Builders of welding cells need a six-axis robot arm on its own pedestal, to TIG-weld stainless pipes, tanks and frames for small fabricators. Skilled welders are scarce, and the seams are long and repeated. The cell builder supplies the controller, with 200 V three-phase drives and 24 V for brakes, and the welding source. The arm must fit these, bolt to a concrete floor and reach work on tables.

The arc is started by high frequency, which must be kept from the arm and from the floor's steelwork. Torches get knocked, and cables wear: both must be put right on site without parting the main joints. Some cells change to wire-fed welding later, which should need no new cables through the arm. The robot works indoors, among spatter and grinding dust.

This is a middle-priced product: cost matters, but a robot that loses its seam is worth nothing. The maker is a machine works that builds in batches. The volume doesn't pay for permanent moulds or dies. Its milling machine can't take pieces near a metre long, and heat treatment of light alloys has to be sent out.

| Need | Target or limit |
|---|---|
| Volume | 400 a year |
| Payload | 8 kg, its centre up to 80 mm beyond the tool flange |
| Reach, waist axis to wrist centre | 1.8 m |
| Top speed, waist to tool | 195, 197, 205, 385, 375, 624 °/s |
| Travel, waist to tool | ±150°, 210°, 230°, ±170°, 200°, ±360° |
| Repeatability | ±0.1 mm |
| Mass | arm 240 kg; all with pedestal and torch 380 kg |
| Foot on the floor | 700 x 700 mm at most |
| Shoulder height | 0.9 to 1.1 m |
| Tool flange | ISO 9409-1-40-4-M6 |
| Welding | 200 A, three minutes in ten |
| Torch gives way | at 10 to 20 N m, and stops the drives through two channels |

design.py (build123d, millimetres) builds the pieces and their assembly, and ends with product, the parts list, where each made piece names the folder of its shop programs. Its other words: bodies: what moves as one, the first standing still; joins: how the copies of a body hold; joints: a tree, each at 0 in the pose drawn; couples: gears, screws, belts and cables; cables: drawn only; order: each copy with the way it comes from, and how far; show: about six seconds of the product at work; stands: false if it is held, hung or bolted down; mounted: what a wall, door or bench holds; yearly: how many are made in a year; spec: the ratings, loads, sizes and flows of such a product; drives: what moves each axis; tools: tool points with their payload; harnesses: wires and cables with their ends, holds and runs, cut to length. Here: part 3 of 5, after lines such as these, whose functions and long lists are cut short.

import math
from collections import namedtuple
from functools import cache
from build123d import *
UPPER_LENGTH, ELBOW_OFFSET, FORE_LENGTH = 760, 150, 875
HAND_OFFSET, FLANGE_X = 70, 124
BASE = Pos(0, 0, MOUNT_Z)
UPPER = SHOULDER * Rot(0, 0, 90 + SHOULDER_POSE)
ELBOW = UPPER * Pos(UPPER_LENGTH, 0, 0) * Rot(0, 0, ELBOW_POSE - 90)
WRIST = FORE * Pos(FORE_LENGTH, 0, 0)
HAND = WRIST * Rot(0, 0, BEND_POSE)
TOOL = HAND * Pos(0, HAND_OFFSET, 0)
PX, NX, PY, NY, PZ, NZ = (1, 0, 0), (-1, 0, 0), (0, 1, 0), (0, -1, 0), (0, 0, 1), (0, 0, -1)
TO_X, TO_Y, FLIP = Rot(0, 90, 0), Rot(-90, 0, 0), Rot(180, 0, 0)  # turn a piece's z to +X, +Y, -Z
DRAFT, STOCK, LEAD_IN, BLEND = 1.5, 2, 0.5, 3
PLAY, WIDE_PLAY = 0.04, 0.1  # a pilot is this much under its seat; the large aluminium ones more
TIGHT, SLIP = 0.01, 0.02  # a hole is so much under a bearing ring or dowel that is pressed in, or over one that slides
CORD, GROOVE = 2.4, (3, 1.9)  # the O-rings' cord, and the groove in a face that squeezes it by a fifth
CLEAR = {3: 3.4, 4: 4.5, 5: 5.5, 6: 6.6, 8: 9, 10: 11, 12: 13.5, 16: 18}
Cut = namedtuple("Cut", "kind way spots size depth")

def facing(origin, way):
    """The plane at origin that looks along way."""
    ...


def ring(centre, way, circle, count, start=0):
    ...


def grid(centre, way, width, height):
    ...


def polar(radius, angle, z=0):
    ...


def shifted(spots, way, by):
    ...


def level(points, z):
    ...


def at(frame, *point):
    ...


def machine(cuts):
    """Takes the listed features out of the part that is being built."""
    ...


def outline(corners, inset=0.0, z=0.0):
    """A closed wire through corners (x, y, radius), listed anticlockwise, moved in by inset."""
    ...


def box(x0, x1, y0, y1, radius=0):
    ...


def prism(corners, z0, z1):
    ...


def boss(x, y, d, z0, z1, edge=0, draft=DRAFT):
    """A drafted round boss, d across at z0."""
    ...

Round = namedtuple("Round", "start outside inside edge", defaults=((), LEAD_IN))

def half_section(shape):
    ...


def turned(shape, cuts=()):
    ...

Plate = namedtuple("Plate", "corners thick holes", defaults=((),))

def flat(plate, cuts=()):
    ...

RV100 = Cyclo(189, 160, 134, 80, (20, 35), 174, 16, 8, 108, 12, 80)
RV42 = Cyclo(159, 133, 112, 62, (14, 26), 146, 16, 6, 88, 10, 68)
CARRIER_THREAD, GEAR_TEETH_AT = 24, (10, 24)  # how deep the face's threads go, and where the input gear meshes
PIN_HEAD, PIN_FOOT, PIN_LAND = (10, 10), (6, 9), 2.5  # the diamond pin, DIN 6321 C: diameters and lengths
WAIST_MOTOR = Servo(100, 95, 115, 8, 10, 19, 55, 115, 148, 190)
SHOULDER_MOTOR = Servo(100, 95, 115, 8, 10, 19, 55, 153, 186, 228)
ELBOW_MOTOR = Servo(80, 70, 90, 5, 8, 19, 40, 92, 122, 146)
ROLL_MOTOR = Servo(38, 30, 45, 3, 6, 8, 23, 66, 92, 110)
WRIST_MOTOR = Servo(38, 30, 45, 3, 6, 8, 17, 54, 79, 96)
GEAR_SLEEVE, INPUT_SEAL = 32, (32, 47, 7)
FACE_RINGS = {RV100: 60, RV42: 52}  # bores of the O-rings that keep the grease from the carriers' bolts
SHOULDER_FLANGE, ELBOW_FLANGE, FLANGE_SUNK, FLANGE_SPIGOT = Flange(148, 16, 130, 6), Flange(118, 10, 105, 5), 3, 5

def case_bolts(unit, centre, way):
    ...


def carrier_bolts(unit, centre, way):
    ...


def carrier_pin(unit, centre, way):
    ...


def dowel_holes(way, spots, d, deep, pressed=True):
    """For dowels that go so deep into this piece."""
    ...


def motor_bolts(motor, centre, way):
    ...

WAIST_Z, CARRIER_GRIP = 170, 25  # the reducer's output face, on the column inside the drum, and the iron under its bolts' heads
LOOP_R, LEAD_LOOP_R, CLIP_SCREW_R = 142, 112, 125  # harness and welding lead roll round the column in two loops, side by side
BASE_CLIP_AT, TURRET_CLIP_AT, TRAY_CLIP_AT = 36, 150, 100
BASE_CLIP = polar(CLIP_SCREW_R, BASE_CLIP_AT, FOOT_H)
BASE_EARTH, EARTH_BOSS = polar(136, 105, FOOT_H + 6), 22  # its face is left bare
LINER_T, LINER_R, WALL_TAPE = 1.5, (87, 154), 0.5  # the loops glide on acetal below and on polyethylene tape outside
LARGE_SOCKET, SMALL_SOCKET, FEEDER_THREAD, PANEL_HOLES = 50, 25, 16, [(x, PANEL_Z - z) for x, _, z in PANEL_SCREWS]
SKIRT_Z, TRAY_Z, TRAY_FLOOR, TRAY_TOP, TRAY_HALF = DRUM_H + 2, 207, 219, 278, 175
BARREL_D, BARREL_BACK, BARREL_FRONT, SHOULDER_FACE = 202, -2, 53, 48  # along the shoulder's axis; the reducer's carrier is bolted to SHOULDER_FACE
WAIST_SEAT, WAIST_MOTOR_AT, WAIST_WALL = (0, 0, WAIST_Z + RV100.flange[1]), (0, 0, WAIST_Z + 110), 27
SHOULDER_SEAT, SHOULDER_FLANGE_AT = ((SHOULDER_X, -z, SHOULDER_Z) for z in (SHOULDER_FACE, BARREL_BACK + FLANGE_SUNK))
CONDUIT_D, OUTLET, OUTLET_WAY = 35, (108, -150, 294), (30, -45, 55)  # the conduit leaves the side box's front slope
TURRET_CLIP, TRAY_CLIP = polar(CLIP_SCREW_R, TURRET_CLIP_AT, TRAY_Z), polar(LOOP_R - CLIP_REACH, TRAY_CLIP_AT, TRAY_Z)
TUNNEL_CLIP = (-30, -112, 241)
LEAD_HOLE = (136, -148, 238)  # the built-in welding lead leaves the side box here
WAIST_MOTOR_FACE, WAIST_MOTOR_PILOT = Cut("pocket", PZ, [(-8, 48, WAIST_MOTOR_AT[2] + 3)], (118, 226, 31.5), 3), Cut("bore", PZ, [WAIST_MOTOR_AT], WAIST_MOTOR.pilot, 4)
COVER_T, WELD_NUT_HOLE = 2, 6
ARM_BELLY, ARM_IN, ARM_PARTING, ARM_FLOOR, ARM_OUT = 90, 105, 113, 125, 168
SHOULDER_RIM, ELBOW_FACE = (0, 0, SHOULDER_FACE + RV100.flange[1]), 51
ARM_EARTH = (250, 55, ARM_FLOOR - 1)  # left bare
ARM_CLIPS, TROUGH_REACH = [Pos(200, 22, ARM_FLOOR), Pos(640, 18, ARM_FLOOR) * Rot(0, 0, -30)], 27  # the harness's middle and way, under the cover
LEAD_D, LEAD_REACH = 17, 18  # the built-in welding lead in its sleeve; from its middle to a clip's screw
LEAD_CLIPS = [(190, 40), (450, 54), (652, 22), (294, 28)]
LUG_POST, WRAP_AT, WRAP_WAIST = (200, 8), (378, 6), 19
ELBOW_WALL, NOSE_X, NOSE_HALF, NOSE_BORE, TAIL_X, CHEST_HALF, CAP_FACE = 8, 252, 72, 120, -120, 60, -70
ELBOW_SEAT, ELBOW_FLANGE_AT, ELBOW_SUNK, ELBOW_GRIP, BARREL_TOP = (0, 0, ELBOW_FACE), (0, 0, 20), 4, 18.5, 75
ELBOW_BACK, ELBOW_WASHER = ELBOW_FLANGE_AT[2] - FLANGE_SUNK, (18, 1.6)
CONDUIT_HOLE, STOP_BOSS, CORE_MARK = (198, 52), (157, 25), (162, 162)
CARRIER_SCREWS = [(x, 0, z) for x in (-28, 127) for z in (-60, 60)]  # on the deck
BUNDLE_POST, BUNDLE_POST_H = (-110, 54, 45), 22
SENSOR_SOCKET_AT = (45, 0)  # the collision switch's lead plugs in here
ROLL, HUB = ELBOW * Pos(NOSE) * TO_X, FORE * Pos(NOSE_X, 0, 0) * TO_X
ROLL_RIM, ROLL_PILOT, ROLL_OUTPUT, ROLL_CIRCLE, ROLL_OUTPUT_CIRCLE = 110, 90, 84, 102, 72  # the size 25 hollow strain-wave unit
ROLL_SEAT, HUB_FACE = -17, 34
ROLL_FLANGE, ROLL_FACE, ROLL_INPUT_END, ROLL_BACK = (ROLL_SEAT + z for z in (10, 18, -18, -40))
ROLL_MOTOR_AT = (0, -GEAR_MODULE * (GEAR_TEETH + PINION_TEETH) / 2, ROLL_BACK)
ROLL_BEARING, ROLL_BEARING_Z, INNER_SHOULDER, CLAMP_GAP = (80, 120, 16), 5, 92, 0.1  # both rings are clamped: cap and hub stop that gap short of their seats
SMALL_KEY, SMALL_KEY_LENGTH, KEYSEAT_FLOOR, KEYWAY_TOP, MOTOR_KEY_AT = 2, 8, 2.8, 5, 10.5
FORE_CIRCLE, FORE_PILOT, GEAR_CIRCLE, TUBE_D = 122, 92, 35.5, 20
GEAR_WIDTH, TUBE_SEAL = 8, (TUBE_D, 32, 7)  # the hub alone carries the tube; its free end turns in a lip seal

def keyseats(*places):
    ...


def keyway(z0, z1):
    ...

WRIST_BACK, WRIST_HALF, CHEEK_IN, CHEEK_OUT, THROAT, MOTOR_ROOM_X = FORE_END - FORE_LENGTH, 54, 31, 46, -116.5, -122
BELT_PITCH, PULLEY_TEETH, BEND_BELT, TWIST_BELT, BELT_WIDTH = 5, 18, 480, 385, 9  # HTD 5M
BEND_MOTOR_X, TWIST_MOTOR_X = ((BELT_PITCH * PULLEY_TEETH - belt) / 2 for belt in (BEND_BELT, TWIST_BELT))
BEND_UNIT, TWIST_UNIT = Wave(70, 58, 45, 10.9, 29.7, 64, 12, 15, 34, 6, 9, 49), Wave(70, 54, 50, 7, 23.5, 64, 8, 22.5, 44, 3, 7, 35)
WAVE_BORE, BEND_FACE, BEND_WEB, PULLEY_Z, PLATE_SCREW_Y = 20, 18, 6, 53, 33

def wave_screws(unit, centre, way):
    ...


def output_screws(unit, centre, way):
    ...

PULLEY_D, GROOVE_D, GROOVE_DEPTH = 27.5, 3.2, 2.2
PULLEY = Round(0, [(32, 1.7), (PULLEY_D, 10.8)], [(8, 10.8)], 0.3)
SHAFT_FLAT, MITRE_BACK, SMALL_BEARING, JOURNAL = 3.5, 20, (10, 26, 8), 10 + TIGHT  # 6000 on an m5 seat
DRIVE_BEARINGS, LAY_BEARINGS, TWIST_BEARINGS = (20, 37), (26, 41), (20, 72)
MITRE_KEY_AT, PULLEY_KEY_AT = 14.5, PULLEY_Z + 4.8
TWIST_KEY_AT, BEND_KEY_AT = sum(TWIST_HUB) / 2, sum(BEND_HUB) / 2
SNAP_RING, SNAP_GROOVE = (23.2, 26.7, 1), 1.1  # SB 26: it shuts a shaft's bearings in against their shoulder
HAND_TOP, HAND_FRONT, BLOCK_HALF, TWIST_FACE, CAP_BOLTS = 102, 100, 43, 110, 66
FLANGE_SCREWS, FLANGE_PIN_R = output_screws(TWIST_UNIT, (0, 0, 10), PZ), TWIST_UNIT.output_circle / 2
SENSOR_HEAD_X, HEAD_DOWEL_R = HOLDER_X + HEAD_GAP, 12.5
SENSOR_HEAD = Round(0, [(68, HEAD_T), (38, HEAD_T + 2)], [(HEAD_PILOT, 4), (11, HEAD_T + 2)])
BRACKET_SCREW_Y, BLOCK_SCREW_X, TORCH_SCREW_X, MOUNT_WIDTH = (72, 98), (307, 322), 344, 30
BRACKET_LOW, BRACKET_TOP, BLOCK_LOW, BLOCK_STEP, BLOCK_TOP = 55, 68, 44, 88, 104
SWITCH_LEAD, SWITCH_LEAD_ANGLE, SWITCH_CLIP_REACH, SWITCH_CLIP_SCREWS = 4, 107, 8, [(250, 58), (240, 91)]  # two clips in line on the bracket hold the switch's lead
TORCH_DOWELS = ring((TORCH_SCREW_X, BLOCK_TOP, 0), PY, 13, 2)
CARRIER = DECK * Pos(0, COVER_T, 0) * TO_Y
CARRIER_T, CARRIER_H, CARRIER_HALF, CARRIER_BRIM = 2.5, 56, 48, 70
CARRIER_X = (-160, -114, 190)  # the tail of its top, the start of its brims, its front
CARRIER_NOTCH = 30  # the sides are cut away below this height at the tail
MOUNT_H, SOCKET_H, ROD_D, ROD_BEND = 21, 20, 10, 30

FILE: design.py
FRONT_MOUNT_AT, REAR_MOUNT_AT = (138, -22, CARRIER_H), (-106, -22, CARRIER_H)
SOCKET_SCREWS = grid((0, 0, 0), PZ, 36, 22)
MOUNT_HOLES = shifted(SOCKET_SCREWS, FRONT_MOUNT_AT, 1) + shifted(SOCKET_SCREWS, REAR_MOUNT_AT, 1)
NUT_PLATE = Plate(box(-35, 35, -42, 42, 4), 6)  # takes a rod's screws under the carrier's top, and spreads their load to its sides
NUT_PLATE_CUTS = [Cut("nut", PZ, shifted(SOCKET_SCREWS, (0, FRONT_MOUNT_AT[1], NUT_PLATE.thick), 1), 5, NUT_PLATE.thick)]
CARRIER_HOLES = [(-83, 38), (0, 38), (98, 38), (168, 38)]  # spare holes in its sides, for a wire feeder
FRONT_MOUNT, REAR_MOUNT = Plate(box(-44, 44, -19, 19, 3), MOUNT_H), Plate(box(-26, 26, -19, 19, 3), MOUNT_H)
MOUNT_CUTS = [Cut("drill", PZ, level(SOCKET_SCREWS, MOUNT_H), CLEAR[5], MOUNT_H)]
ROD_SOCKET = Plate(box(-25, 25, -17, 17, 3), SOCKET_H)
ROD_SET_SCREWS, ROD_PIN = [(x, 0, SOCKET_H) for x in (-8, 8)], 4  # a spring pin through socket and rod keeps the rod from turning
ROD_SOCKET_CUTS = [Cut("drill", PZ, level(SOCKET_SCREWS, SOCKET_H), CLEAR[5], SOCKET_H), Cut("nut", PZ, ROD_SET_SCREWS, 6, 11), Cut("drill", PX, [(25, 0, 6.5)], ROD_D + 0.1, 50),
                   Cut("drill", PY, [(0, 17, 6.5)], ROD_PIN, 34)]
Rod = namedtuple("Rod", "foot angle length")  # straight foot, bend, straight arm
FRONT_ROD, REAR_ROD = Rod(70, 5, 375), Rod(58, 59, 362)
ROD_EYE, EYE_BACK, EYE_T, ROD_FLAT = 8, 9, 0.4 * ROD_D, 20  # the rod's end is hammered flat; its eye and the hanger's are thin enough for a link's gate and bends
LINK_WIRE, LINK_R, LINK_SEAT = 3.5, 6.75, 1.8  # a quick link's wire, the radius of its ends, and how far off an eye's middle it hangs
BUNDLE_D, HANGER_T, HANGER_EYE, HANGER_SCREW = 32, 18, 49, 26
JAW = (BUNDLE_D - 0.6) / 2  # the two halves squeeze the bundle's sleeve
HANGER = Plate([(-34, 0, 1), (-JAW, 0, 0.5), (-JAW, JAW, JAW - 0.6), (JAW, JAW, JAW - 0.6), (JAW, 0, 0.5), (HANGER_EYE + EYE_BACK, 0, 1),
                (HANGER_EYE + EYE_BACK, EYE_T, 1), (34, EYE_T, 8), (34, 24, 3), (-34, 24, 3)], HANGER_T)
HANGER_CUTS = [Cut("drill", NY, [(HANGER_EYE, 0, HANGER_T / 2)], ROD_EYE, EYE_T), Cut("tap", NY, [(x * HANGER_SCREW, 0, HANGER_T / 2) for x in (-1, 1)], 5, 13)]
HANGER_CAP = Plate([*HANGER.corners[:5], (34, 0, 1), (34, 24, 3), (-34, 24, 3)], HANGER_T)
HANGER_CAP_CUTS = [Cut("drill", PY, [(x * HANGER_SCREW, 24, HANGER_T / 2) for x in (-1, 1)], CLEAR[5], 24)]


def make_carrier():
    t, h, half, brim = CARRIER_T, CARRIER_H, CARRIER_HALF, CARRIER_BRIM
    tail, start, front = CARRIER_X
    right = [(half - t, h - t, t), (half - t, 0, 2 * t), (brim, 0), (brim, t), (half, t, t), (half, h, 2 * t)]
    with BuildPart() as carrier:
        add(Plane.YZ * prism(right + [(-c[0], *c[1:]) for c in right[::-1]], tail, front))
        add(Plane.XZ * prism([(tail - 1, -1), (start, -1), (start, CARRIER_NOTCH, 18), (tail - 1, CARRIER_NOTCH)], -brim, brim), mode=Mode.SUBTRACT)
        machine([Cut("drill", PZ, [(x, z, t) for x, _, z in CARRIER_SCREWS], CLEAR[8], t), Cut("drill", PY, [(x, half, z) for x, z in CARRIER_HOLES], 5, 2 * half),
                 Cut("drill", PZ, MOUNT_HOLES, CLEAR[5], t)])
    return carrier.part


def make_nut_plate():
    return flat(NUT_PLATE, NUT_PLATE_CUTS)


def make_front_mount():
    return flat(FRONT_MOUNT, MOUNT_CUTS)


def make_rear_mount():
    return flat(REAR_MOUNT, MOUNT_CUTS)


def make_rod_socket():
    return flat(ROD_SOCKET, ROD_SOCKET_CUTS)


def rod_eye(rod):
    """The frame of the cross hole at a rod's end; its x runs along the arm."""
    return Pos(rod.foot, 0, ROD_BEND) * Rot(0, -rod.angle, 0) * Pos(rod.length - EYE_BACK, 0, -ROD_BEND)


def rod_holes(rod):
    return [Cut("drill", PY, [at(rod_eye(rod), 0, EYE_T / 2, 0)], ROD_EYE, EYE_T), Cut("drill", PY, [(25, ROD_D / 2, 0)], ROD_PIN, ROD_D)]


def bent_rod(rod):
    eye, neck = rod_eye(rod), EYE_BACK - ROD_FLAT - 1.2 * ROD_D
    hammered = box(-EYE_T / 2, EYE_T / 2, -0.98 * ROD_D, 0.98 * ROD_D)
    with BuildPart() as piece:
        with BuildLine() as path:
            foot = Line((0, 0, 0), (rod.foot, 0, 0))
            knee = TangentArc(foot @ 1, at(eye, EYE_BACK - rod.length, 0, 0), tangent=PX)
            Line(knee @ 1, at(eye, neck, 0, 0))
        with BuildSketch(Plane.YZ):
            Circle(ROD_D / 2)
        sweep(path=path.line)
        loft([eye * (Plane.YZ.offset(x) * Face(wire)) for x, wire in ((neck, Wire.make_circle(ROD_D / 2)), (EYE_BACK - ROD_FLAT, outline(hammered)))])
        add(eye * (Plane.YZ * prism(hammered, EYE_BACK - ROD_FLAT, EYE_BACK)))
        machine(rod_holes(rod))
    return piece.part


def make_front_rod():
    return bent_rod(FRONT_ROD)


def make_rear_rod():
    return bent_rod(REAR_ROD)


def make_hanger():
    return flat(HANGER, HANGER_CUTS)


def make_hanger_cap():
    return flat(HANGER_CAP, HANGER_CAP_CUTS)


# ---------------------------------------------------------------- bought: fasteners, bearings, seals, clips
UP, DOWN = (Align.CENTER, Align.CENTER, Align.MIN), (Align.CENTER, Align.CENTER, Align.MAX)
HEADS = {"ISO4762": {3: (5.5, 3, 2.5), 4: (7, 4, 3), 5: (8.5, 5, 4), 6: (10, 6, 5), 8: (13, 8, 6), 10: (16, 10, 8), 12: (18, 12, 10)},
         "ISO7380": {3: (5.7, 1.65, 2), 4: (7.6, 2.2, 2.5), 5: (9.5, 2.75, 3)}, "ISO4017": {6: (10, 4, 0), 8: (13, 5.3, 0), 10: (16, 6.4, 0), 16: (24, 10, 0)},
         "ISO4026": {3: (3, 0, 1.5), 8: (8, 0, 4)}, "ISO10644": {10: (16, 10, 8)}}  # across, high, key


def hexagon(flats, z0, z1):
    return prism([polar(flats / math.sqrt(3), 60 * k)[:2] for k in range(6)], z0, z1)


@cache
def make_screw(standard, d, length):
    wide, high, key = HEADS[standard][d]
    with BuildPart() as screw:
        Cylinder(d / 2, length, align=DOWN)
        chamfer(screw.edges().sort_by(Axis.Z)[0], min(0.12 * d, 0.6))
        if standard == "ISO4762":
            Cylinder(wide / 2, high, align=UP)
        elif standard == "ISO10644":
            Cylinder(wide / 2, high, align=UP)
            Cylinder(ELBOW_WASHER[0] / 2, ELBOW_WASHER[1], align=DOWN)
        elif standard == "ISO7380":
            revolve(Plane.XZ * Face(outline([(0, 0), (wide / 2, 0), (wide / 2, 0.15 * high), (0.33 * wide, high, high), (0, high)])), Axis.Z)
        elif standard == "ISO4017":
            add(hexagon(wide, 0, high))
        if key:
            add(hexagon(key, high - 0.6 * (high or key), high), mode=Mode.SUBTRACT)
    return screw.part


@cache
def make_nut(d, flats, high):
    with BuildPart() as nut:
        add(hexagon(flats, 0, high))
        Hole(d / 2)
    return nut.part


@cache
def make_lock_nut():
    with BuildPart() as nut:
        add([make_nut(16, 24, 14.8), turned(Round(14.8, [(22.6, 19.6)], [(16, 19.6)], 0))])
        chamfer(nut.edges().group_by(Axis.Z)[-1].sort_by(SortBy.RADIUS)[-1], 1.7)
    return nut.part


@cache
def make_weld_nut():
    with BuildPart() as nut:
        add([make_nut(4, 9, 3.5), turned(Round(-0.6, [(WELD_NUT_HOLE - 0.2, 0)], [(4, 0)], 0))])
    return nut.part


@cache
def make_ring(bore, outside, width, edge=0):
    return turned(Round(0, [(outside, width)], [(bore, width)], edge))


def make_race(bearing, outer):
    bore, outside, width = bearing
    split = bore + 0.32 * (outside - bore)
    with BuildPart() as race:
        add(make_ring(split + 0.06, outside, width, 0.4) if outer else make_ring(bore, split, width, 0.4))
        with Locations((0, 0, width / 2)):
            Torus(split / 2, width / 8 + (0.03 if outer else 0), mode=Mode.SUBTRACT if outer else Mode.ADD)
    return race.part


def make_roller_race(outer):
    bore, outside, width = ROLL_BEARING
    split, rim = (bore + outside) / 4 - 1 + 0.03 * outer, (outside if outer else bore) / 2
    with BuildPart() as race:
        ridge = [(split, width / 2 + 4), (split + 4, width / 2), (split, width / 2 - 4)]
        revolve(Plane.XZ * Face(Wire.make_polygon([(split, 0), (rim, 0), (rim, width), (split, width), *ridge])), Axis.Z)
        chamfer([e for e in race.edges().filter_by(GeomType.CIRCLE) if abs(e.radius - rim) < 0.01], LEAD_IN)
    return race.part


@cache
def make_o_ring(bore, cord):
    with BuildPart() as seal:
        Torus((bore + cord) / 2, cord / 2)
    return seal.part


@cache
def make_clip(d, reach, screw):
    """A cushioned P-clip: the bundle runs along x, the screw stands at y = reach."""
    wide = 2 * screw + 2
    with BuildPart() as clip:
        with BuildSketch(Plane.YZ):
            Rectangle(reach + wide / 2, CLIP_T, align=Align.MIN)
            with Locations((0, clip_height(d))):
                Circle(d / 2 + CLIP_T)
                Circle(d / 2, mode=Mode.SUBTRACT)
        extrude(amount=wide / 2, both=True)
        machine([Cut("drill", PZ, [(0, reach, CLIP_T)], CLEAR[screw], CLIP_T)])
    return clip.part


def clip_height(d):
    return d / 2 + CLIP_T + 0.2


@cache
def make_twin_clip(bundle):
    """A cushioned clip with its screw between two eyes: the harness runs along x on the -y side, the welding lead on the other."""
    with BuildPart() as clip:
        with BuildSketch(Plane.YZ):
            add(Face(outline(box(TWIN_EYES[0], TWIN_EYES[1] + CLIP_T / 2, 0, CLIP_T))))
            for y, d in zip(TWIN_EYES, (bundle, WELD_LEAD)):
                add(Face(outline(box(y - CLIP_T / 2, y + CLIP_T / 2, 0, TWIN_HEIGHT))))
                with Locations((y, TWIN_HEIGHT)):
                    Circle(d / 2 + CLIP_T)
                    Circle(d / 2, mode=Mode.SUBTRACT)
        extrude(amount=7, both=True)
        machine([Cut("drill", PZ, [(0, 0, CLIP_T)], CLEAR[6], CLIP_T)])
    return clip.part


def make_snap_ring():
    return turned(Round(0, [SNAP_RING[1:]], [SNAP_RING[::2]], 0), [Cut("pocket", PZ, [(-12, 0, SNAP_RING[2])], (8, 5, 0), SNAP_RING[2])])


CLIP_T, MAIN_BUNDLE, TUNNEL_BUNDLE, WELD_LEAD, BRANCH_BUNDLE = 1.5, 19, 15, 11, 9
TWIN_EYES, TWIN_HEIGHT = (CLIP_SCREW_R - LOOP_R, CLIP_SCREW_R - LEAD_LOOP_R), clip_height(MAIN_BUNDLE)
SHAFT_WASHER, PIPE_PLUG = (3.2, 12, 1), Round(-8.5, [(8, -0.5)], [(0, -4.5), (4.5, -0.5)])
DRAIN_LENGTH = 94
DRAIN_PIPE = Round(-10, [(8, 0), (12, DRAIN_LENGTH)], [(5, DRAIN_LENGTH - 11), (8, DRAIN_LENGTH)])
SENSOR_SOCKET = Round(-12, [(10, -2), (14, 0), (10, 11)], [(0, 4), (7, 11)])
ANCHOR, BUMPER = Round(0, [(12, 48)]), Round(-14, [(12, 0), (25, 20)], edge=1)
NIPPLE, PLUG = Round(-7, [(8, 0), (10, 4), (4.5, 9), (6.5, 13)]), Round(-8, [(8, 0), (11, 2)], [(0, -1), (4.5, 2)])
GLAND, GROMMET = Round(-12, [(CONDUIT_D + 8, -9.5), (CONDUIT_D + 7, 0.6), (CONDUIT_D + 10, 3)], [(CONDUIT_D, 3)]), Round(-16, [(23, -2)], [(LEAD_D, -2)])  # free; their holes squeeze them onto the tubes
Spout = namedtuple("Spout", "foot radius angle")  # an angled grommet: its foot, and the bend that leads the sleeve off
ELBOW_SPOUT, LEAD_SPOUT, SPOUT_WALL, SPOUT_LIP = Spout(GLAND, 25, 30), Spout(GROMMET, 20, 90), 1.5, 10
POST_H = 12
POST, LUG = Round(-6, [(4, 0), (16, POST_H)], [(0, 3), (6, POST_H)]), Round(14, [(14, 44)], [(0, 22), (10.5, 44)])
SOCKET_BACK = -16
M12_SOCKET = Round(SOCKET_BACK, [(13, -3), (19, 0), (FEEDER_THREAD, 9), (12, 17)], [(0, 9), (9, 17)])

def make_socket(d):
    """It is wired on the bench and goes through the plate from behind; its nut is outside."""
    return turned(Round(SOCKET_BACK, [(d, -4), (d + 8, 0), (d, 28)], [(0, 10), (d - 6, 28)]))


def spout_mouth(spout):
    """The frame where the bend ends; the straight lip that grips the sleeve runs along its z."""
    return Pos(spout.radius, 0, spout.foot.outside[-1][1]) * Rot(0, spout.angle, 0) * Pos(-spout.radius, 0, 0)


def make_spout(spout):
    bore, top = spout.foot.inside[-1]
    with BuildPart() as grommet:
        revolve(half_section(spout.foot), Axis.Z)
        with BuildSketch(Plane.XY.offset(top)):
            Circle(bore / 2 + SPOUT_WALL)
            Circle(bore / 2, mode=Mode.SUBTRACT)
        revolve(axis=Axis((spout.radius, 0, top), PY), revolution_arc=spout.angle)
        add(spout_mouth(spout) * make_ring(bore, bore + 2 * SPOUT_WALL, SPOUT_LIP))
    return grommet.part


def make_lug():
    with BuildPart() as lug:
        add(prism(box(-14, 18, -11, 11, 10), 0, 3))
        add(Pos(0, 0, 3) * TO_X * turned(LUG))
        Hole(CLEAR[6] / 2)
    return lug.part


WRAP_ROWS = [(-58, -6, 15, 25, 10), (-40, -15, 16, 35, 13), (-16, -3, 13, 16, 11), (-6, 0, 11.2, 9.5, 9.5), (6, 0, 11.2, 9.5, 9.5),
             (16, -4, 12.5, 19, 12), (40, -10, 14, 27, 13.5), (66, -10, 13, 26, 12), (76, -6, 13, 17, 5)]
WRAP_FILM = 2
FEEDER_PLUG = Round(-18, [(9, -6), (WRAP_WAIST - 2 * WRAP_FILM, 18), (17, 34)], [(0, 25), (12, 34)], 1)


def make_plug_wrap():
    with BuildPart() as wrap:
        for rows, film, mode in ((WRAP_ROWS, 0, Mode.ADD), (WRAP_ROWS[:-1], WRAP_FILM, Mode.SUBTRACT)):
            loft([Plane((x, y, z), PY, PX) * Face(Wire(Edge.make_ellipse(wide - film, high - film))) for x, y, z, wide, high in rows], ruled=True, mode=mode)
    return wrap.part


@cache
def make_link(length):
    """An oval quick link, with the screw sleeve that closes its gate."""
    with BuildPart() as link:
        path = outline(box(0, length, -LINK_R, LINK_R, LINK_R - 0.05))
        with BuildSketch(Plane(path @ 0, z_dir=path % 0)):
            Circle(LINK_WIRE / 2)
        sweep(path=path)
        add(Pos(length / 2, LINK_R, 0) * TO_X * hexagon(6, -6, 6))
    return link.part


# ---------------------------------------------------------------- bought: motors and reducers
KEY, KEY_LENGTH = 6, 25


def sockets(motor):
    """A motor's power and encoder sockets: plug, mouth, way out, way along the pins, size of the plug."""
    side = -motor.square / 2
    if motor.square == 100:
        return [("M23 6", (side - 18, 0, motor.stator - 12), NZ, PY, (20, 20)), ("M12 8", (side - 14, 0, motor.length - 22), NX, PY, (10, 10))]
    if motor.square == 80:
        return [("Mini-Fit 2x3", (side - 7, 14, motor.stator - 14), NZ, PY, (14, 10)), ("JST PH 7", (side - 4, -12, motor.brake + 4), NZ, PY, (16, 4.8))]
    power, encoder = ((side - 4.2, 4, 36), PY, PZ), ((side - 3.4, 0, motor.brake + 4), NZ, PY)
    if motor is ROLL_MOTOR:  # its sockets face the deck's opening
        power, encoder = ((side - 4.2, 4, motor.stator - 6), PZ, PY), ((side - 3.4, 0, motor.length), PZ, PY)
    return [("Micro-Fit 2x3", *power, (10.2, 7.1)), ("JST PH 7", *encoder, (16, 4.8))]


def add_socket(motor, which):
    _, mouth, out, row, (wide, high) = sockets(motor)[which]
    place = Plane(mouth, row, out).location
    if motor.square == 100:
        add(place * turned(Round(-22, [(wide + 4, 0)], [(0, -1), (wide, 0)])))
        add(place * prism(box(-16, 16, -18.5, 18.5, 3), -13, -30 if which else -40))
    else:
        add(place * prism(box(-wide / 2 - 1, wide / 2 + 1, -high / 2 - 0.7, high / 2 + 0.7), 0, -11))
        add(Pos(2, 0, 0) * place * prism(box(-wide / 2 - 1, wide / 2 + 1, -high / 2 - 0.7, high / 2 + 0.7), 0, -11))
        add(place * prism(box(-wide / 2, wide / 2, -high / 2, high / 2), 0, -9), mode=Mode.SUBTRACT)


def motor_body(motor):
    """The square section, with its corners cut back for the screws."""
    half, notch = motor.square / 2, motor.circle / math.sqrt(2) - motor.square / 2 - 1.45 * motor.screw
    return [(x, y) for u, v in ((1, 1), (-1, 1), (-1, -1), (1, -1)) for x, y in [(u * half, v * notch), (u * notch, v * half)][::u * v]]


@cache
def make_stator(motor):
    half = motor.square / 2
    with BuildPart() as stator:
        add(prism(box(-half, half, -half, half, 0.1 * motor.square), 0, motor.ear))
        add(prism(motor_body(motor), motor.ear, motor.stator))
        add(turned(Round(-2.8, [(motor.pilot - PLAY, 1)])))
        add_socket(motor, 0)
        add(prism(motor_body(motor), motor.stator, motor.brake), mode=Mode.SUBTRACT)
        add(turned(Round(-3, [(motor.shaft + 0.06, motor.ear + 4), (half + 1, motor.stator - 8), (motor.shaft + 0.06, motor.stator)], edge=0)), mode=Mode.SUBTRACT)
        machine([Cut("drill", PZ, motor_bolts(motor, (0, 0, motor.ear), PZ), CLEAR[motor.screw], motor.ear)])
    return stator.part


@cache
def make_brake(motor):
    with BuildPart() as brake:
        add(prism(motor_body(motor), motor.stator, motor.brake))
        add(turned(Round(motor.stator, [(motor.shaft + 1, motor.stator + 8), (0.7 * motor.square + 2, motor.stator + 12.4), (motor.shaft + 1, motor.brake)], edge=0)), mode=Mode.SUBTRACT)
    return brake.part


@cache
def make_encoder(motor):
    with BuildPart() as encoder:
        add(boss(0, 0, motor.square - 4, motor.brake, motor.length, 3) if motor.square == 100 else prism(motor_body(motor), motor.brake, motor.length))
        add_socket(motor, 1)
        machine([Cut("bore", NZ, [(0, 0, motor.brake)], 0.5 * motor.square + 3, 10)])
    return encoder.part


@cache
def make_rotor(motor):
    """Shaft, magnet drum, brake disc and code disc."""
    d = motor.shaft
    shape = Round(-motor.reach, [(d, motor.ear + 4.1), (motor.square / 2, motor.stator - 8.1), (d, motor.stator + 8.2), (0.7 * motor.square, motor.stator + 12.2),
                                 (d, motor.brake + 5), (motor.square / 2, motor.brake + 7)], edge=0.3)
    if d == 8:
        return turned(shape, [Cut("pocket", PX, [(d / 2, 0, -motor.reach)], (12, 2 * motor.reach - 10, 1), d / 2 - SHAFT_FLAT), keyseats(-MOTOR_KEY_AT)])
    return turned(shape, [Cut("pocket", PX, [(d / 2, 0, 16 - motor.reach)], (KEY, KEY_LENGTH, 2.9), 3.5), Cut("drill", NZ, [(0, 0, -motor.reach)], 6, 19)])


@cache
def make_key(wide, long):
    return flat(Plate(box(-wide / 2, wide / 2, -long / 2, long / 2, wide / 2 - 0.1), wide))


def key_place(frame, motor):
    return frame * facing((motor.shaft / 2 - 3.5, 0, 16 - motor.reach), PX).location


def groove_z(unit):
    return unit.flange[1] + 7


@cache
def make_cyclo_case(unit):
    pilot, groove = unit.pilot - PLAY, groove_z(unit)
    shape = Round(6, [(pilot - 1, unit.flange[0]), (unit.rim, unit.flange[1]), (pilot, groove - 1.7), (unit.pilot - 4, groove + 1.7), (pilot, unit.length - 12)], [(unit.carrier + 0.02, unit.length - 12)])
    return turned(shape, [Cut("drill", PZ, case_bolts(unit, (0, 0, unit.flange[1]), PZ), CLEAR[unit.screw], unit.flange[1] - unit.flange[0])])


@cache
def make_cyclo_carrier(unit):
    shape = Round(0, [(unit.carrier - PLAY, 5.2), (unit.carrier + 3, 5.95), (unit.carrier - PLAY, unit.length - 11.95), (unit.carrier + 3, unit.length)], [(GEAR_SLEEVE + 2, unit.length)], 0.3)
    return turned(shape, [dowel_holes(NZ, carrier_pin(unit, (0, 0, 0), PZ), *PIN_HEAD, False), Cut("drill", NZ, carrier_bolts(unit, (0, 0, 0), NZ), unit.bolt, CARRIER_THREAD)])


@cache
def make_diamond_pin():
    """Its head bears on two narrow lands, on the x axis, and is cut back between them."""
    (d, high), half = PIN_HEAD, PIN_LAND / 2
    with BuildPart() as pin:
        revolve(half_section(Round(-PIN_FOOT[1], [(PIN_FOOT[0], 0), (d - TIGHT, high)])), Axis.Z)
        add(prism([(d / 2, -half), (d / 2, half), (0, 0.4 * d), (-d / 2, half), (-d / 2, -half), (0, -0.4 * d)], -high, high), mode=Mode.INTERSECT)
    return pin.part


@cache
def make_input_gear(motor, tip, sleeve):
    """Its end and its sleeve's end lie so far before the motor's face."""
    with BuildPart() as gear:
        revolve(half_section(Round(-tip, [(20, GEAR_TEETH_AT[1] - GEAR_TEETH_AT[0] - tip), (15, -sleeve), (GEAR_SLEEVE, -3.5)], [(CLEAR[6], -motor.reach), (motor.shaft, -3.5)])), Axis.Z)
        add(prism(box(0, motor.shaft / 2 + 2.8, -KEY / 2, KEY / 2), -motor.reach, 0), mode=Mode.SUBTRACT)
    return gear.part


def make_wave_case(unit):
    inside = [(unit.output + 0.02, 11.5), (unit.output + 8, 16.5), (unit.output + 0.02, 18), (max(unit.cam + 3, unit.output) + 0.02, unit.length)]
    shape = Round(2.5, [(unit.neck, unit.shoulder), (unit.rim - SLIP, unit.length)], inside, 0.3)
    return turned(shape, [Cut("drill", PZ, wave_screws(unit, (0, 0, unit.length), PZ), CLEAR[3], unit.length - unit.shoulder)])


def make_wave_output(unit):
    """The output ring of the unit's bearing, with the toothed ring that the cam works on."""
    end = unit.length - 1.5
    shape = Round(0, [(unit.output - PLAY, 11.53), (unit.output + 7.9, 16.47), (unit.output - PLAY, 18.5), (unit.cam + 2.9, end)], [(WAVE_BORE, 15), (34, end - 6), (unit.cam + 0.1, end)], 0.3)
    dowel = [dowel_holes(NZ, [(-FLANGE_PIN_R, 0, 0)], 3, 5, False)] if unit is TWIST_UNIT else []
    return turned(shape, [Cut("drill", NZ, output_screws(unit, (0, 0, 0), NZ), unit.screw, unit.thread), *dowel])


def make_wave_generator(unit, start, end):
    """The cam, on a keyed hub from start to end."""
    with BuildPart() as generator:
        revolve(half_section(Round(start, [(16, end - 4.5), (unit.cam, end)], [(8, end)], 0.2)), Axis.Z)
        add(keyway(start, end), mode=Mode.SUBTRACT)
    return generator.part


def make_roll_unit_case():
    z = ROLL_SEAT
    shape = Round(z - 12, [(ROLL_PILOT - PLAY, z), (ROLL_RIM, ROLL_FLANGE)], [(42.06, z - 7), (ROLL_OUTPUT + 0.06, z + 2), (ROLL_OUTPUT + 8, z + 8), (ROLL_OUTPUT + 0.06, ROLL_FLANGE)], 0.3)
    return turned(shape, [Cut("drill", PZ, ring((0, 0, ROLL_FLANGE), PZ, ROLL_CIRCLE, 8), CLEAR[4], ROLL_FLANGE - ROLL_SEAT)])


def make_roll_unit_output():
    z = ROLL_SEAT
    shape = Round(z - 6, [(ROLL_OUTPUT, z + 2.03), (ROLL_OUTPUT + 7.9, z + 7.97), (ROLL_OUTPUT, ROLL_FACE)], [(61, z + 3), (42.06, ROLL_FACE)], 0.3)
    return turned(shape, [Cut("drill", PZ, ring((0, 0, ROLL_FACE), PZ, ROLL_OUTPUT_CIRCLE, 8), 5, 13)])


def make_roll_unit_input():
    z = ROLL_SEAT
    shape = Round(ROLL_INPUT_END - 1.5, [(30 - PLAY, ROLL_INPUT_END), (42, z - 6.95), (60.9, z + 2.95), (42, z + 13)], [(26, z + 13)], 0.3)
    return turned(shape, [Cut("drill", NZ, ring((0, 0, ROLL_INPUT_END), NZ, GEAR_CIRCLE, 4), 3, 9)])


MITRE_TEETH, MITRE_FACE, MITRE_SCREW = 20, 4.5, 16


@cache
def make_mitre_gear():
    """Module 1; the apex of its pitch cone is the origin, and a gap lies on +x."""
    cone = MITRE_TEETH / math.sqrt(2)
    toe = 1 - MITRE_FACE / cone

    def spot(part, high, aside=0):
        return Vector(cone + high, aside * math.sqrt(2), cone - high) * (part / math.sqrt(2))

    gap = [(-1.25, 0.5), (-0.5, 0.7), (0, 0.86), (0.5, 1.08), (1.2, 1.5)]
    corners = [(4, 8), *[(p.X, p.Z) for p in (spot(toe, -2.4), spot(toe, 1), spot(1, 1), spot(1, -2.8))], (8, MITRE_BACK), (4, MITRE_BACK)]
    one = Solid.make_loft([Wire.make_polygon([spot(part, h, w) for h, w in gap] + [spot(part, h, -w) for h, w in gap[::-1]]) for part in (toe - 0.05, 1.05)], ruled=True)
    with BuildPart() as gear:
        revolve(Plane.XZ * Face(Wire.make_polygon(corners)), Axis.Z)
        with PolarLocations(0, MITRE_TEETH):
            add(one, mode=Mode.SUBTRACT)
        add(keyway(7, MITRE_BACK), mode=Mode.SUBTRACT)
        machine([Cut("drill", PX, [(8.1, 0, MITRE_SCREW)], 3, 5)])
    return gear.part


def make_belt(span):
    with BuildPart() as belt:
        with BuildSketch():
            with Locations((span / 2, 0)):
                SlotCenterToCenter(abs(span), PULLEY_D + 3.4)
                SlotCenterToCenter(abs(span), PULLEY_D, mode=Mode.SUBTRACT)
        extrude(amount=BELT_WIDTH)
    return belt.part


# ---------------------------------------------------------------- bought: the TIG torch (z of its small parts runs toward the tip)
HANDLE_Y, HANDLE_D, HANDLE_X, HEAD_X, HEAD_ANGLE = 133, 38, 264, 352, -50
ON_HEAD = Pos(HEAD_X, HANDLE_Y, 0) * Rot(0, 0, HEAD_ANGLE) * TO_X
HEAD = TOOL * ON_HEAD
BACK_CAP = Round(-80, [(20, -66), (17, -62), (22, -34), (10, -22), (7, 96)], [(0, -60), (2.6, 96)], 1)
COLLET_END, COLLET_SLIT, COLLET_CONE, COLLET_THROAT = 138, 30, 20, 3.6  # the cone's half angle, and its small end
COLLET = Round(96, [(6, 100), (5, COLLET_END)], [(3.5, 130), (2.36, COLLET_END)], 0.3)  # as closed
COLLET_BODY = Round(110, [(10, 122), (14, 148)], [(7.5, 130), (COLLET_THROAT, 148)], 0.3)
CUP_GASKET = Round(122, [(23, 135.5)], [(14.1, 135.5)], 1)  # free; the cup squeezes it
GAS_HOLES = [Cut("drill", PZ, ring((0, 0, 148), PZ, 7.6, 4), 2, 17)]
CUP_Z, CUP_LENGTH = 134, 48
ELECTRODE = Round(38, [(2.4, 188)], edge=1)
# The sealed switch is screwed into its plate to the height, taken with a depth gauge, at which its plunger touches the head's screw, and is locked
SWITCH, SWITCH_X = Round(0, [(4, 6), (8, 33.5)], edge=0.3), SENSOR_HEAD_X + SENSOR_HEAD.outside[-1][1] + HEADS["ISO4017"][10][1]


def make_torch_body():
    with BuildPart() as torch:
        add(Pos(0, HANDLE_Y, 0) * TO_X * turned(Round(HANDLE_X, [(HANDLE_D, 326), (27, HEAD_X)], edge=2)))
        add(ON_HEAD * turned(Round(-34, [(28, 48), (21, 122)], edge=2)))
        add(prism(box(TORCH_SCREW_X - 11, TORCH_SCREW_X + 11, BLOCK_TOP, HANDLE_Y - 2), -12, 12))
        add(ON_HEAD * turned(Round(-34, [(10, -20), (8.5, 108), (10, 122)], edge=0)), mode=Mode.SUBTRACT)
        machine([Cut("drill", NX, [(HANDLE_X, HANDLE_Y, 0)], 5, HEAD_X - HANDLE_X), Cut("drill", NY, ring((TORCH_SCREW_X, BLOCK_TOP, 0), NY, 14, 2, 90), 5, 15),
                 dowel_holes(NY, TORCH_DOWELS, 4, 6, False)])
    return torch.part


def collet_seat():
    """The collet body's bore, which ends in a cone."""
    bore, throat = COLLET_BODY.inside[0][0] / 2, COLLET_THROAT / 2
    start = COLLET_END - (bore - throat) / math.tan(math.radians(COLLET_CONE))
    return Plane.XZ * Face(outline([(0, COLLET.start), (bore, COLLET.start), (bore, start), (throat, COLLET_END), (0, COLLET_END)]))


def make_collet():
    """The back cap drives its coned nose into the collet body's cone, which wedges the slit jaws onto the electrode."""
    with BuildPart() as collet:
        revolve(half_section(COLLET), Axis.Z)
        revolve(collet_seat(), Axis.Z, mode=Mode.INTERSECT)
        machine([Cut("pocket", PZ, [(0, 0, COLLET_END)], (8, 0.6, 0), COLLET_SLIT)])
    return collet.part


def make_collet_body():
    with BuildPart() as body:
        revolve(half_section(COLLET_BODY), Axis.Z)
        revolve(collet_seat(), Axis.Z, mode=Mode.SUBTRACT)
        machine(GAS_HOLES)
    return body.part


@cache
def make_gas_cup():
    with BuildPart() as cup:
        revolve(Plane.XZ * Face(outline([(7, 0), (12, 0, 1), (12, CUP_LENGTH - 9, 6), (8, CUP_LENGTH, 1), (5.5, CUP_LENGTH), (8.5, CUP_LENGTH - 11), (8.5, 14), (7, 12)])), Axis.Z)
    return cup.part


# ---------------------------------------------------------------- places
def on(frame, origin, way):
    return frame * facing(origin, way).location


def each(frame, spots, way, lift=0):
    return [on(frame, s, way) for s in shifted(spots, way, lift)]


def lifted(frame, z):
    return frame * Pos(0, 0, z)


WAIST_UNIT = lifted(BASE, WAIST_Z)
SHOULDER_CASE, SHOULDER_CARRIER = lifted(UPPER, SHOULDER_FACE), on(BASE, SHOULDER_SEAT, NY)
ELBOW_CASE, ELBOW_CARRIER = UPPER * Pos(UPPER_LENGTH, 0, ELBOW_FACE), lifted(ELBOW, ELBOW_FACE)
CARRIERS = [(WAIST_UNIT, RV100), (SHOULDER_CARRIER, RV100), (ELBOW_CARRIER, RV42)]
MOTOR_FLANGES = [on(BASE, SHOULDER_FLANGE_AT, PY), on(ELBOW, ELBOW_FLANGE_AT, NZ) * Rot(0, 0, 180)]
FAR_WRIST = WRIST * FLIP
MOTORS = {
    "Waist": (WAIST_MOTOR, BASE * Pos(WAIST_MOTOR_AT)),
    "Shoulder": (SHOULDER_MOTOR, lifted(MOTOR_FLANGES[0], SHOULDER_FLANGE.thick)),
    "Elbow": (ELBOW_MOTOR, lifted(MOTOR_FLANGES[1], ELBOW_FLANGE.thick)),
    "Roll": (ROLL_MOTOR, on(ROLL, ROLL_MOTOR_AT, NZ)),
    "Bend": (WRIST_MOTOR, on(WRIST, (BEND_MOTOR_X, 0, CHEEK_OUT), NZ) * Rot(0, 0, 90)),
    "Twist": (WRIST_MOTOR, on(FAR_WRIST, (TWIST_MOTOR_X, 0, CHEEK_OUT), NZ) * Rot(0, 0, 90)),
}
MAIN_AXES = ("Waist", "Shoulder", "Elbow")
# The waist's input gear reaches its mesh through the whole reducer; the other two go in at the carrier's face.
FACE_GAPS = [(MOTORS[axis][1].position - frame.position).length for axis, (frame, _) in zip(MAIN_AXES, CARRIERS)]
INPUT_GEARS = dict(zip(MAIN_AXES, [(FACE_GAPS[0] - GEAR_TEETH_AT[0], WAIST_MOTOR.reach + 6), *[(gap + GEAR_TEETH_AT[1], gap + 6) for gap in FACE_GAPS[1:]]]))
GEAR_TIPS = [on(MOTORS[axis][1], (0, 0, -tip), NZ) for axis, (tip, _) in INPUT_GEARS.items()]
INPUT_SEALS = [lifted(MOTORS["Waist"][1], -WAIST_MOTOR_PILOT.depth - INPUT_SEAL[2]), *[lifted(frame, -FLANGE_SPIGOT - INPUT_SEAL[2]) for frame in MOTOR_FLANGES]]
GEAR = ROLL * Pos(0, 0, ROLL_INPUT_END - GEAR_WIDTH)
PINION = ROLL * Pos(0, ROLL_MOTOR_AT[1], ROLL_INPUT_END - GEAR_WIDTH - 1)
BEND_CASE, BEND_OUTPUT, TWIST_CASE = lifted(WRIST, BEND_FACE), lifted(HAND, BEND_FACE), on(TOOL, (TWIST_FACE, 0, 0), NX)
HALF_TOOTH = Rot(0, 0, 180 / MITRE_TEETH)
CROSS, LAY, TWIST = HAND * FLIP, on(HAND, (0, 0, 0), PY) * HALF_TOOTH, on(TOOL, (0, 0, 0), PX)
MITRES = [CROSS, LAY, lifted(LAY, HAND_OFFSET) * FLIP, TWIST]
SMALL_BEARINGS = [lifted(shaft, z) for shaft, places in ((CROSS, DRIVE_BEARINGS), (LAY, LAY_BEARINGS), (TWIST, TWIST_BEARINGS)) for z in places]
# Each belt runs between the inner flange of its motor's pulley and the outer flange of the driven one.
PULLEYS = [place for axis, shaft in (("Bend", WRIST), ("Twist", CROSS))
           for place in (lifted(MOTORS[axis][1] * FLIP, PULLEY_Z - CHEEK_OUT - 2), lifted(shaft, PULLEY_Z + PULLEY.outside[-1][1]) * FLIP)]
MOTOR_PLATES = [WRIST * Pos(BEND_MOTOR_X, 0, CHEEK_OUT), FAR_WRIST * Pos(TWIST_MOTOR_X, 0, CHEEK_OUT)]
ON_COVER = lifted(UPPER, ARM_OUT + COVER_T)
MAIN_CLIPS = [lifted(BASE, LINER_T) * Pos(BASE_CLIP) * Rot(0, 0, BASE_CLIP_AT + 90), BASE * Pos(TURRET_CLIP) * Rot(0, 0, TURRET_CLIP_AT - 90) * FLIP, on(BASE, TUNNEL_CLIP, NY) * Rot(0, 0, 180)]
# The keys of the four mitre gears, the four pulleys, the roll pinion and the wrist's two wave generators.
SMALL_KEYS = [on(shaft, (-KEYSEAT_FLOOR, 0, z), NX) for shaft, z in [*[(gear, MITRE_KEY_AT) for gear in MITRES], (MOTORS["Bend"][1], -MOTOR_KEY_AT), (WRIST, PULLEY_KEY_AT),
                                                                   (MOTORS["Twist"][1], -MOTOR_KEY_AT), (CROSS, PULLEY_KEY_AT), (MOTORS["Roll"][1], -MOTOR_KEY_AT), (WRIST, BEND_KEY_AT), (TWIST, TWIST_KEY_AT)]]
EARTH_POINTS, EARTH_RING = [BASE * Pos(BASE_EARTH), UPPER * Pos(ARM_EARTH)], 0.8
REAR = on(ELBOW, (TAIL_X, 26, 0), NX)
ON_REAR = REAR * Pos(*SENSOR_SOCKET_AT, 0)
BRANCH_CLIP = BASE * Pos(polar(LOOP_R, TRAY_CLIP_AT, TRAY_FLOOR)) * Rot(0, 0, TRAY_CLIP_AT + 90)
ELBOW_INLET, LEAD_OUTLET = ELBOW * Pos(*CONDUIT_HOLE, CHEST_HALF) * Rot(0, 0, -55), on(BASE, LEAD_HOLE, PX) * Rot(0, 0, 160)
TROUGH_CLIPS = [UPPER * clip for clip in ARM_CLIPS]
BUNDLE_CLIP = ELBOW * Pos(BUNDLE_POST) * Pos(0, TROUGH_REACH, BUNDLE_POST_H) * Rot(0, 0, 180)
SWITCH_CLIPS = [TOOL * Pos(x, y, MOUNT_WIDTH / 2) * Rot(0, 0, SWITCH_LEAD_ANGLE) * Pos(0, -SWITCH_CLIP_REACH, 0) for x, y in SWITCH_CLIP_SCREWS]
COVER_CLIPS = [ON_COVER * Pos(x, y, 0) for x, y in LEAD_CLIPS]
WRAP = ON_COVER * Pos(*WRAP_AT, 0)
IN_WRAP = lifted(WRAP, clip_height(WRAP_WAIST)) * TO_X
MOUNTS = [CARRIER * Pos(FRONT_MOUNT_AT), CARRIER * Pos(REAR_MOUNT_AT) * Rot(0, 0, 180)]
ROD_SOCKETS = [lifted(mount, MOUNT_H) for mount in MOUNTS]
RODS = [socket * Pos(-25, 0, 6.5) for socket in ROD_SOCKETS]
LINK_LENGTHS, HANG_ANGLES = (32.5, 54), (125, 94)  # each link's turn from its rod's arm
LINKS = [rod * rod_eye(shape) * Rot(0, turn, 0) * Pos(LINK_SEAT, 0, 0) for rod, shape, turn in zip(RODS, (FRONT_ROD, REAR_ROD), HANG_ANGLES)]
HANGERS = [link * Pos(length + LINK_SEAT + HANGER_EYE, EYE_T / 2, 0) * Rot(0, 0, 180) for link, length in zip(LINKS, LINK_LENGTHS)]
SPARE_CUPS = [(-123, -26), (-97, -30), (-108, -5)]


def along_tool(x):
    return TOOL * Pos(x, 0, 0) * TO_X


def face_ring(carrier, unit):
    return lifted(carrier, CORD / 2 - GROOVE[1]) * make_o_ring(FACE_RINGS[unit], CORD)


def motor_part(axis, make, *sizes):
    motor, frame = MOTORS[axis]
    return frame * make(motor, *sizes)


def motor_screws(axis):
    motor, frame = MOTORS[axis]
    return each(frame, motor_bolts(motor, (0, 0, motor.ear), PZ), PZ)


def circle_of(frame, z, way, circle, count, start=0):
    return each(frame, ring((0, 0, z), way, circle, count, start), way)


# Cap screws are of class 12.9. All screws and set screws on the arm go in with medium thread locker. The foot bolts take 90 N m, which their laminate collars bear.
CAP, WASHERED, BUTTON, HEX, SET = "ISO4762", "ISO10644", "ISO7380", "ISO4017", "ISO4026"
Screws = namedtuple("Screws", "standard d length body places")
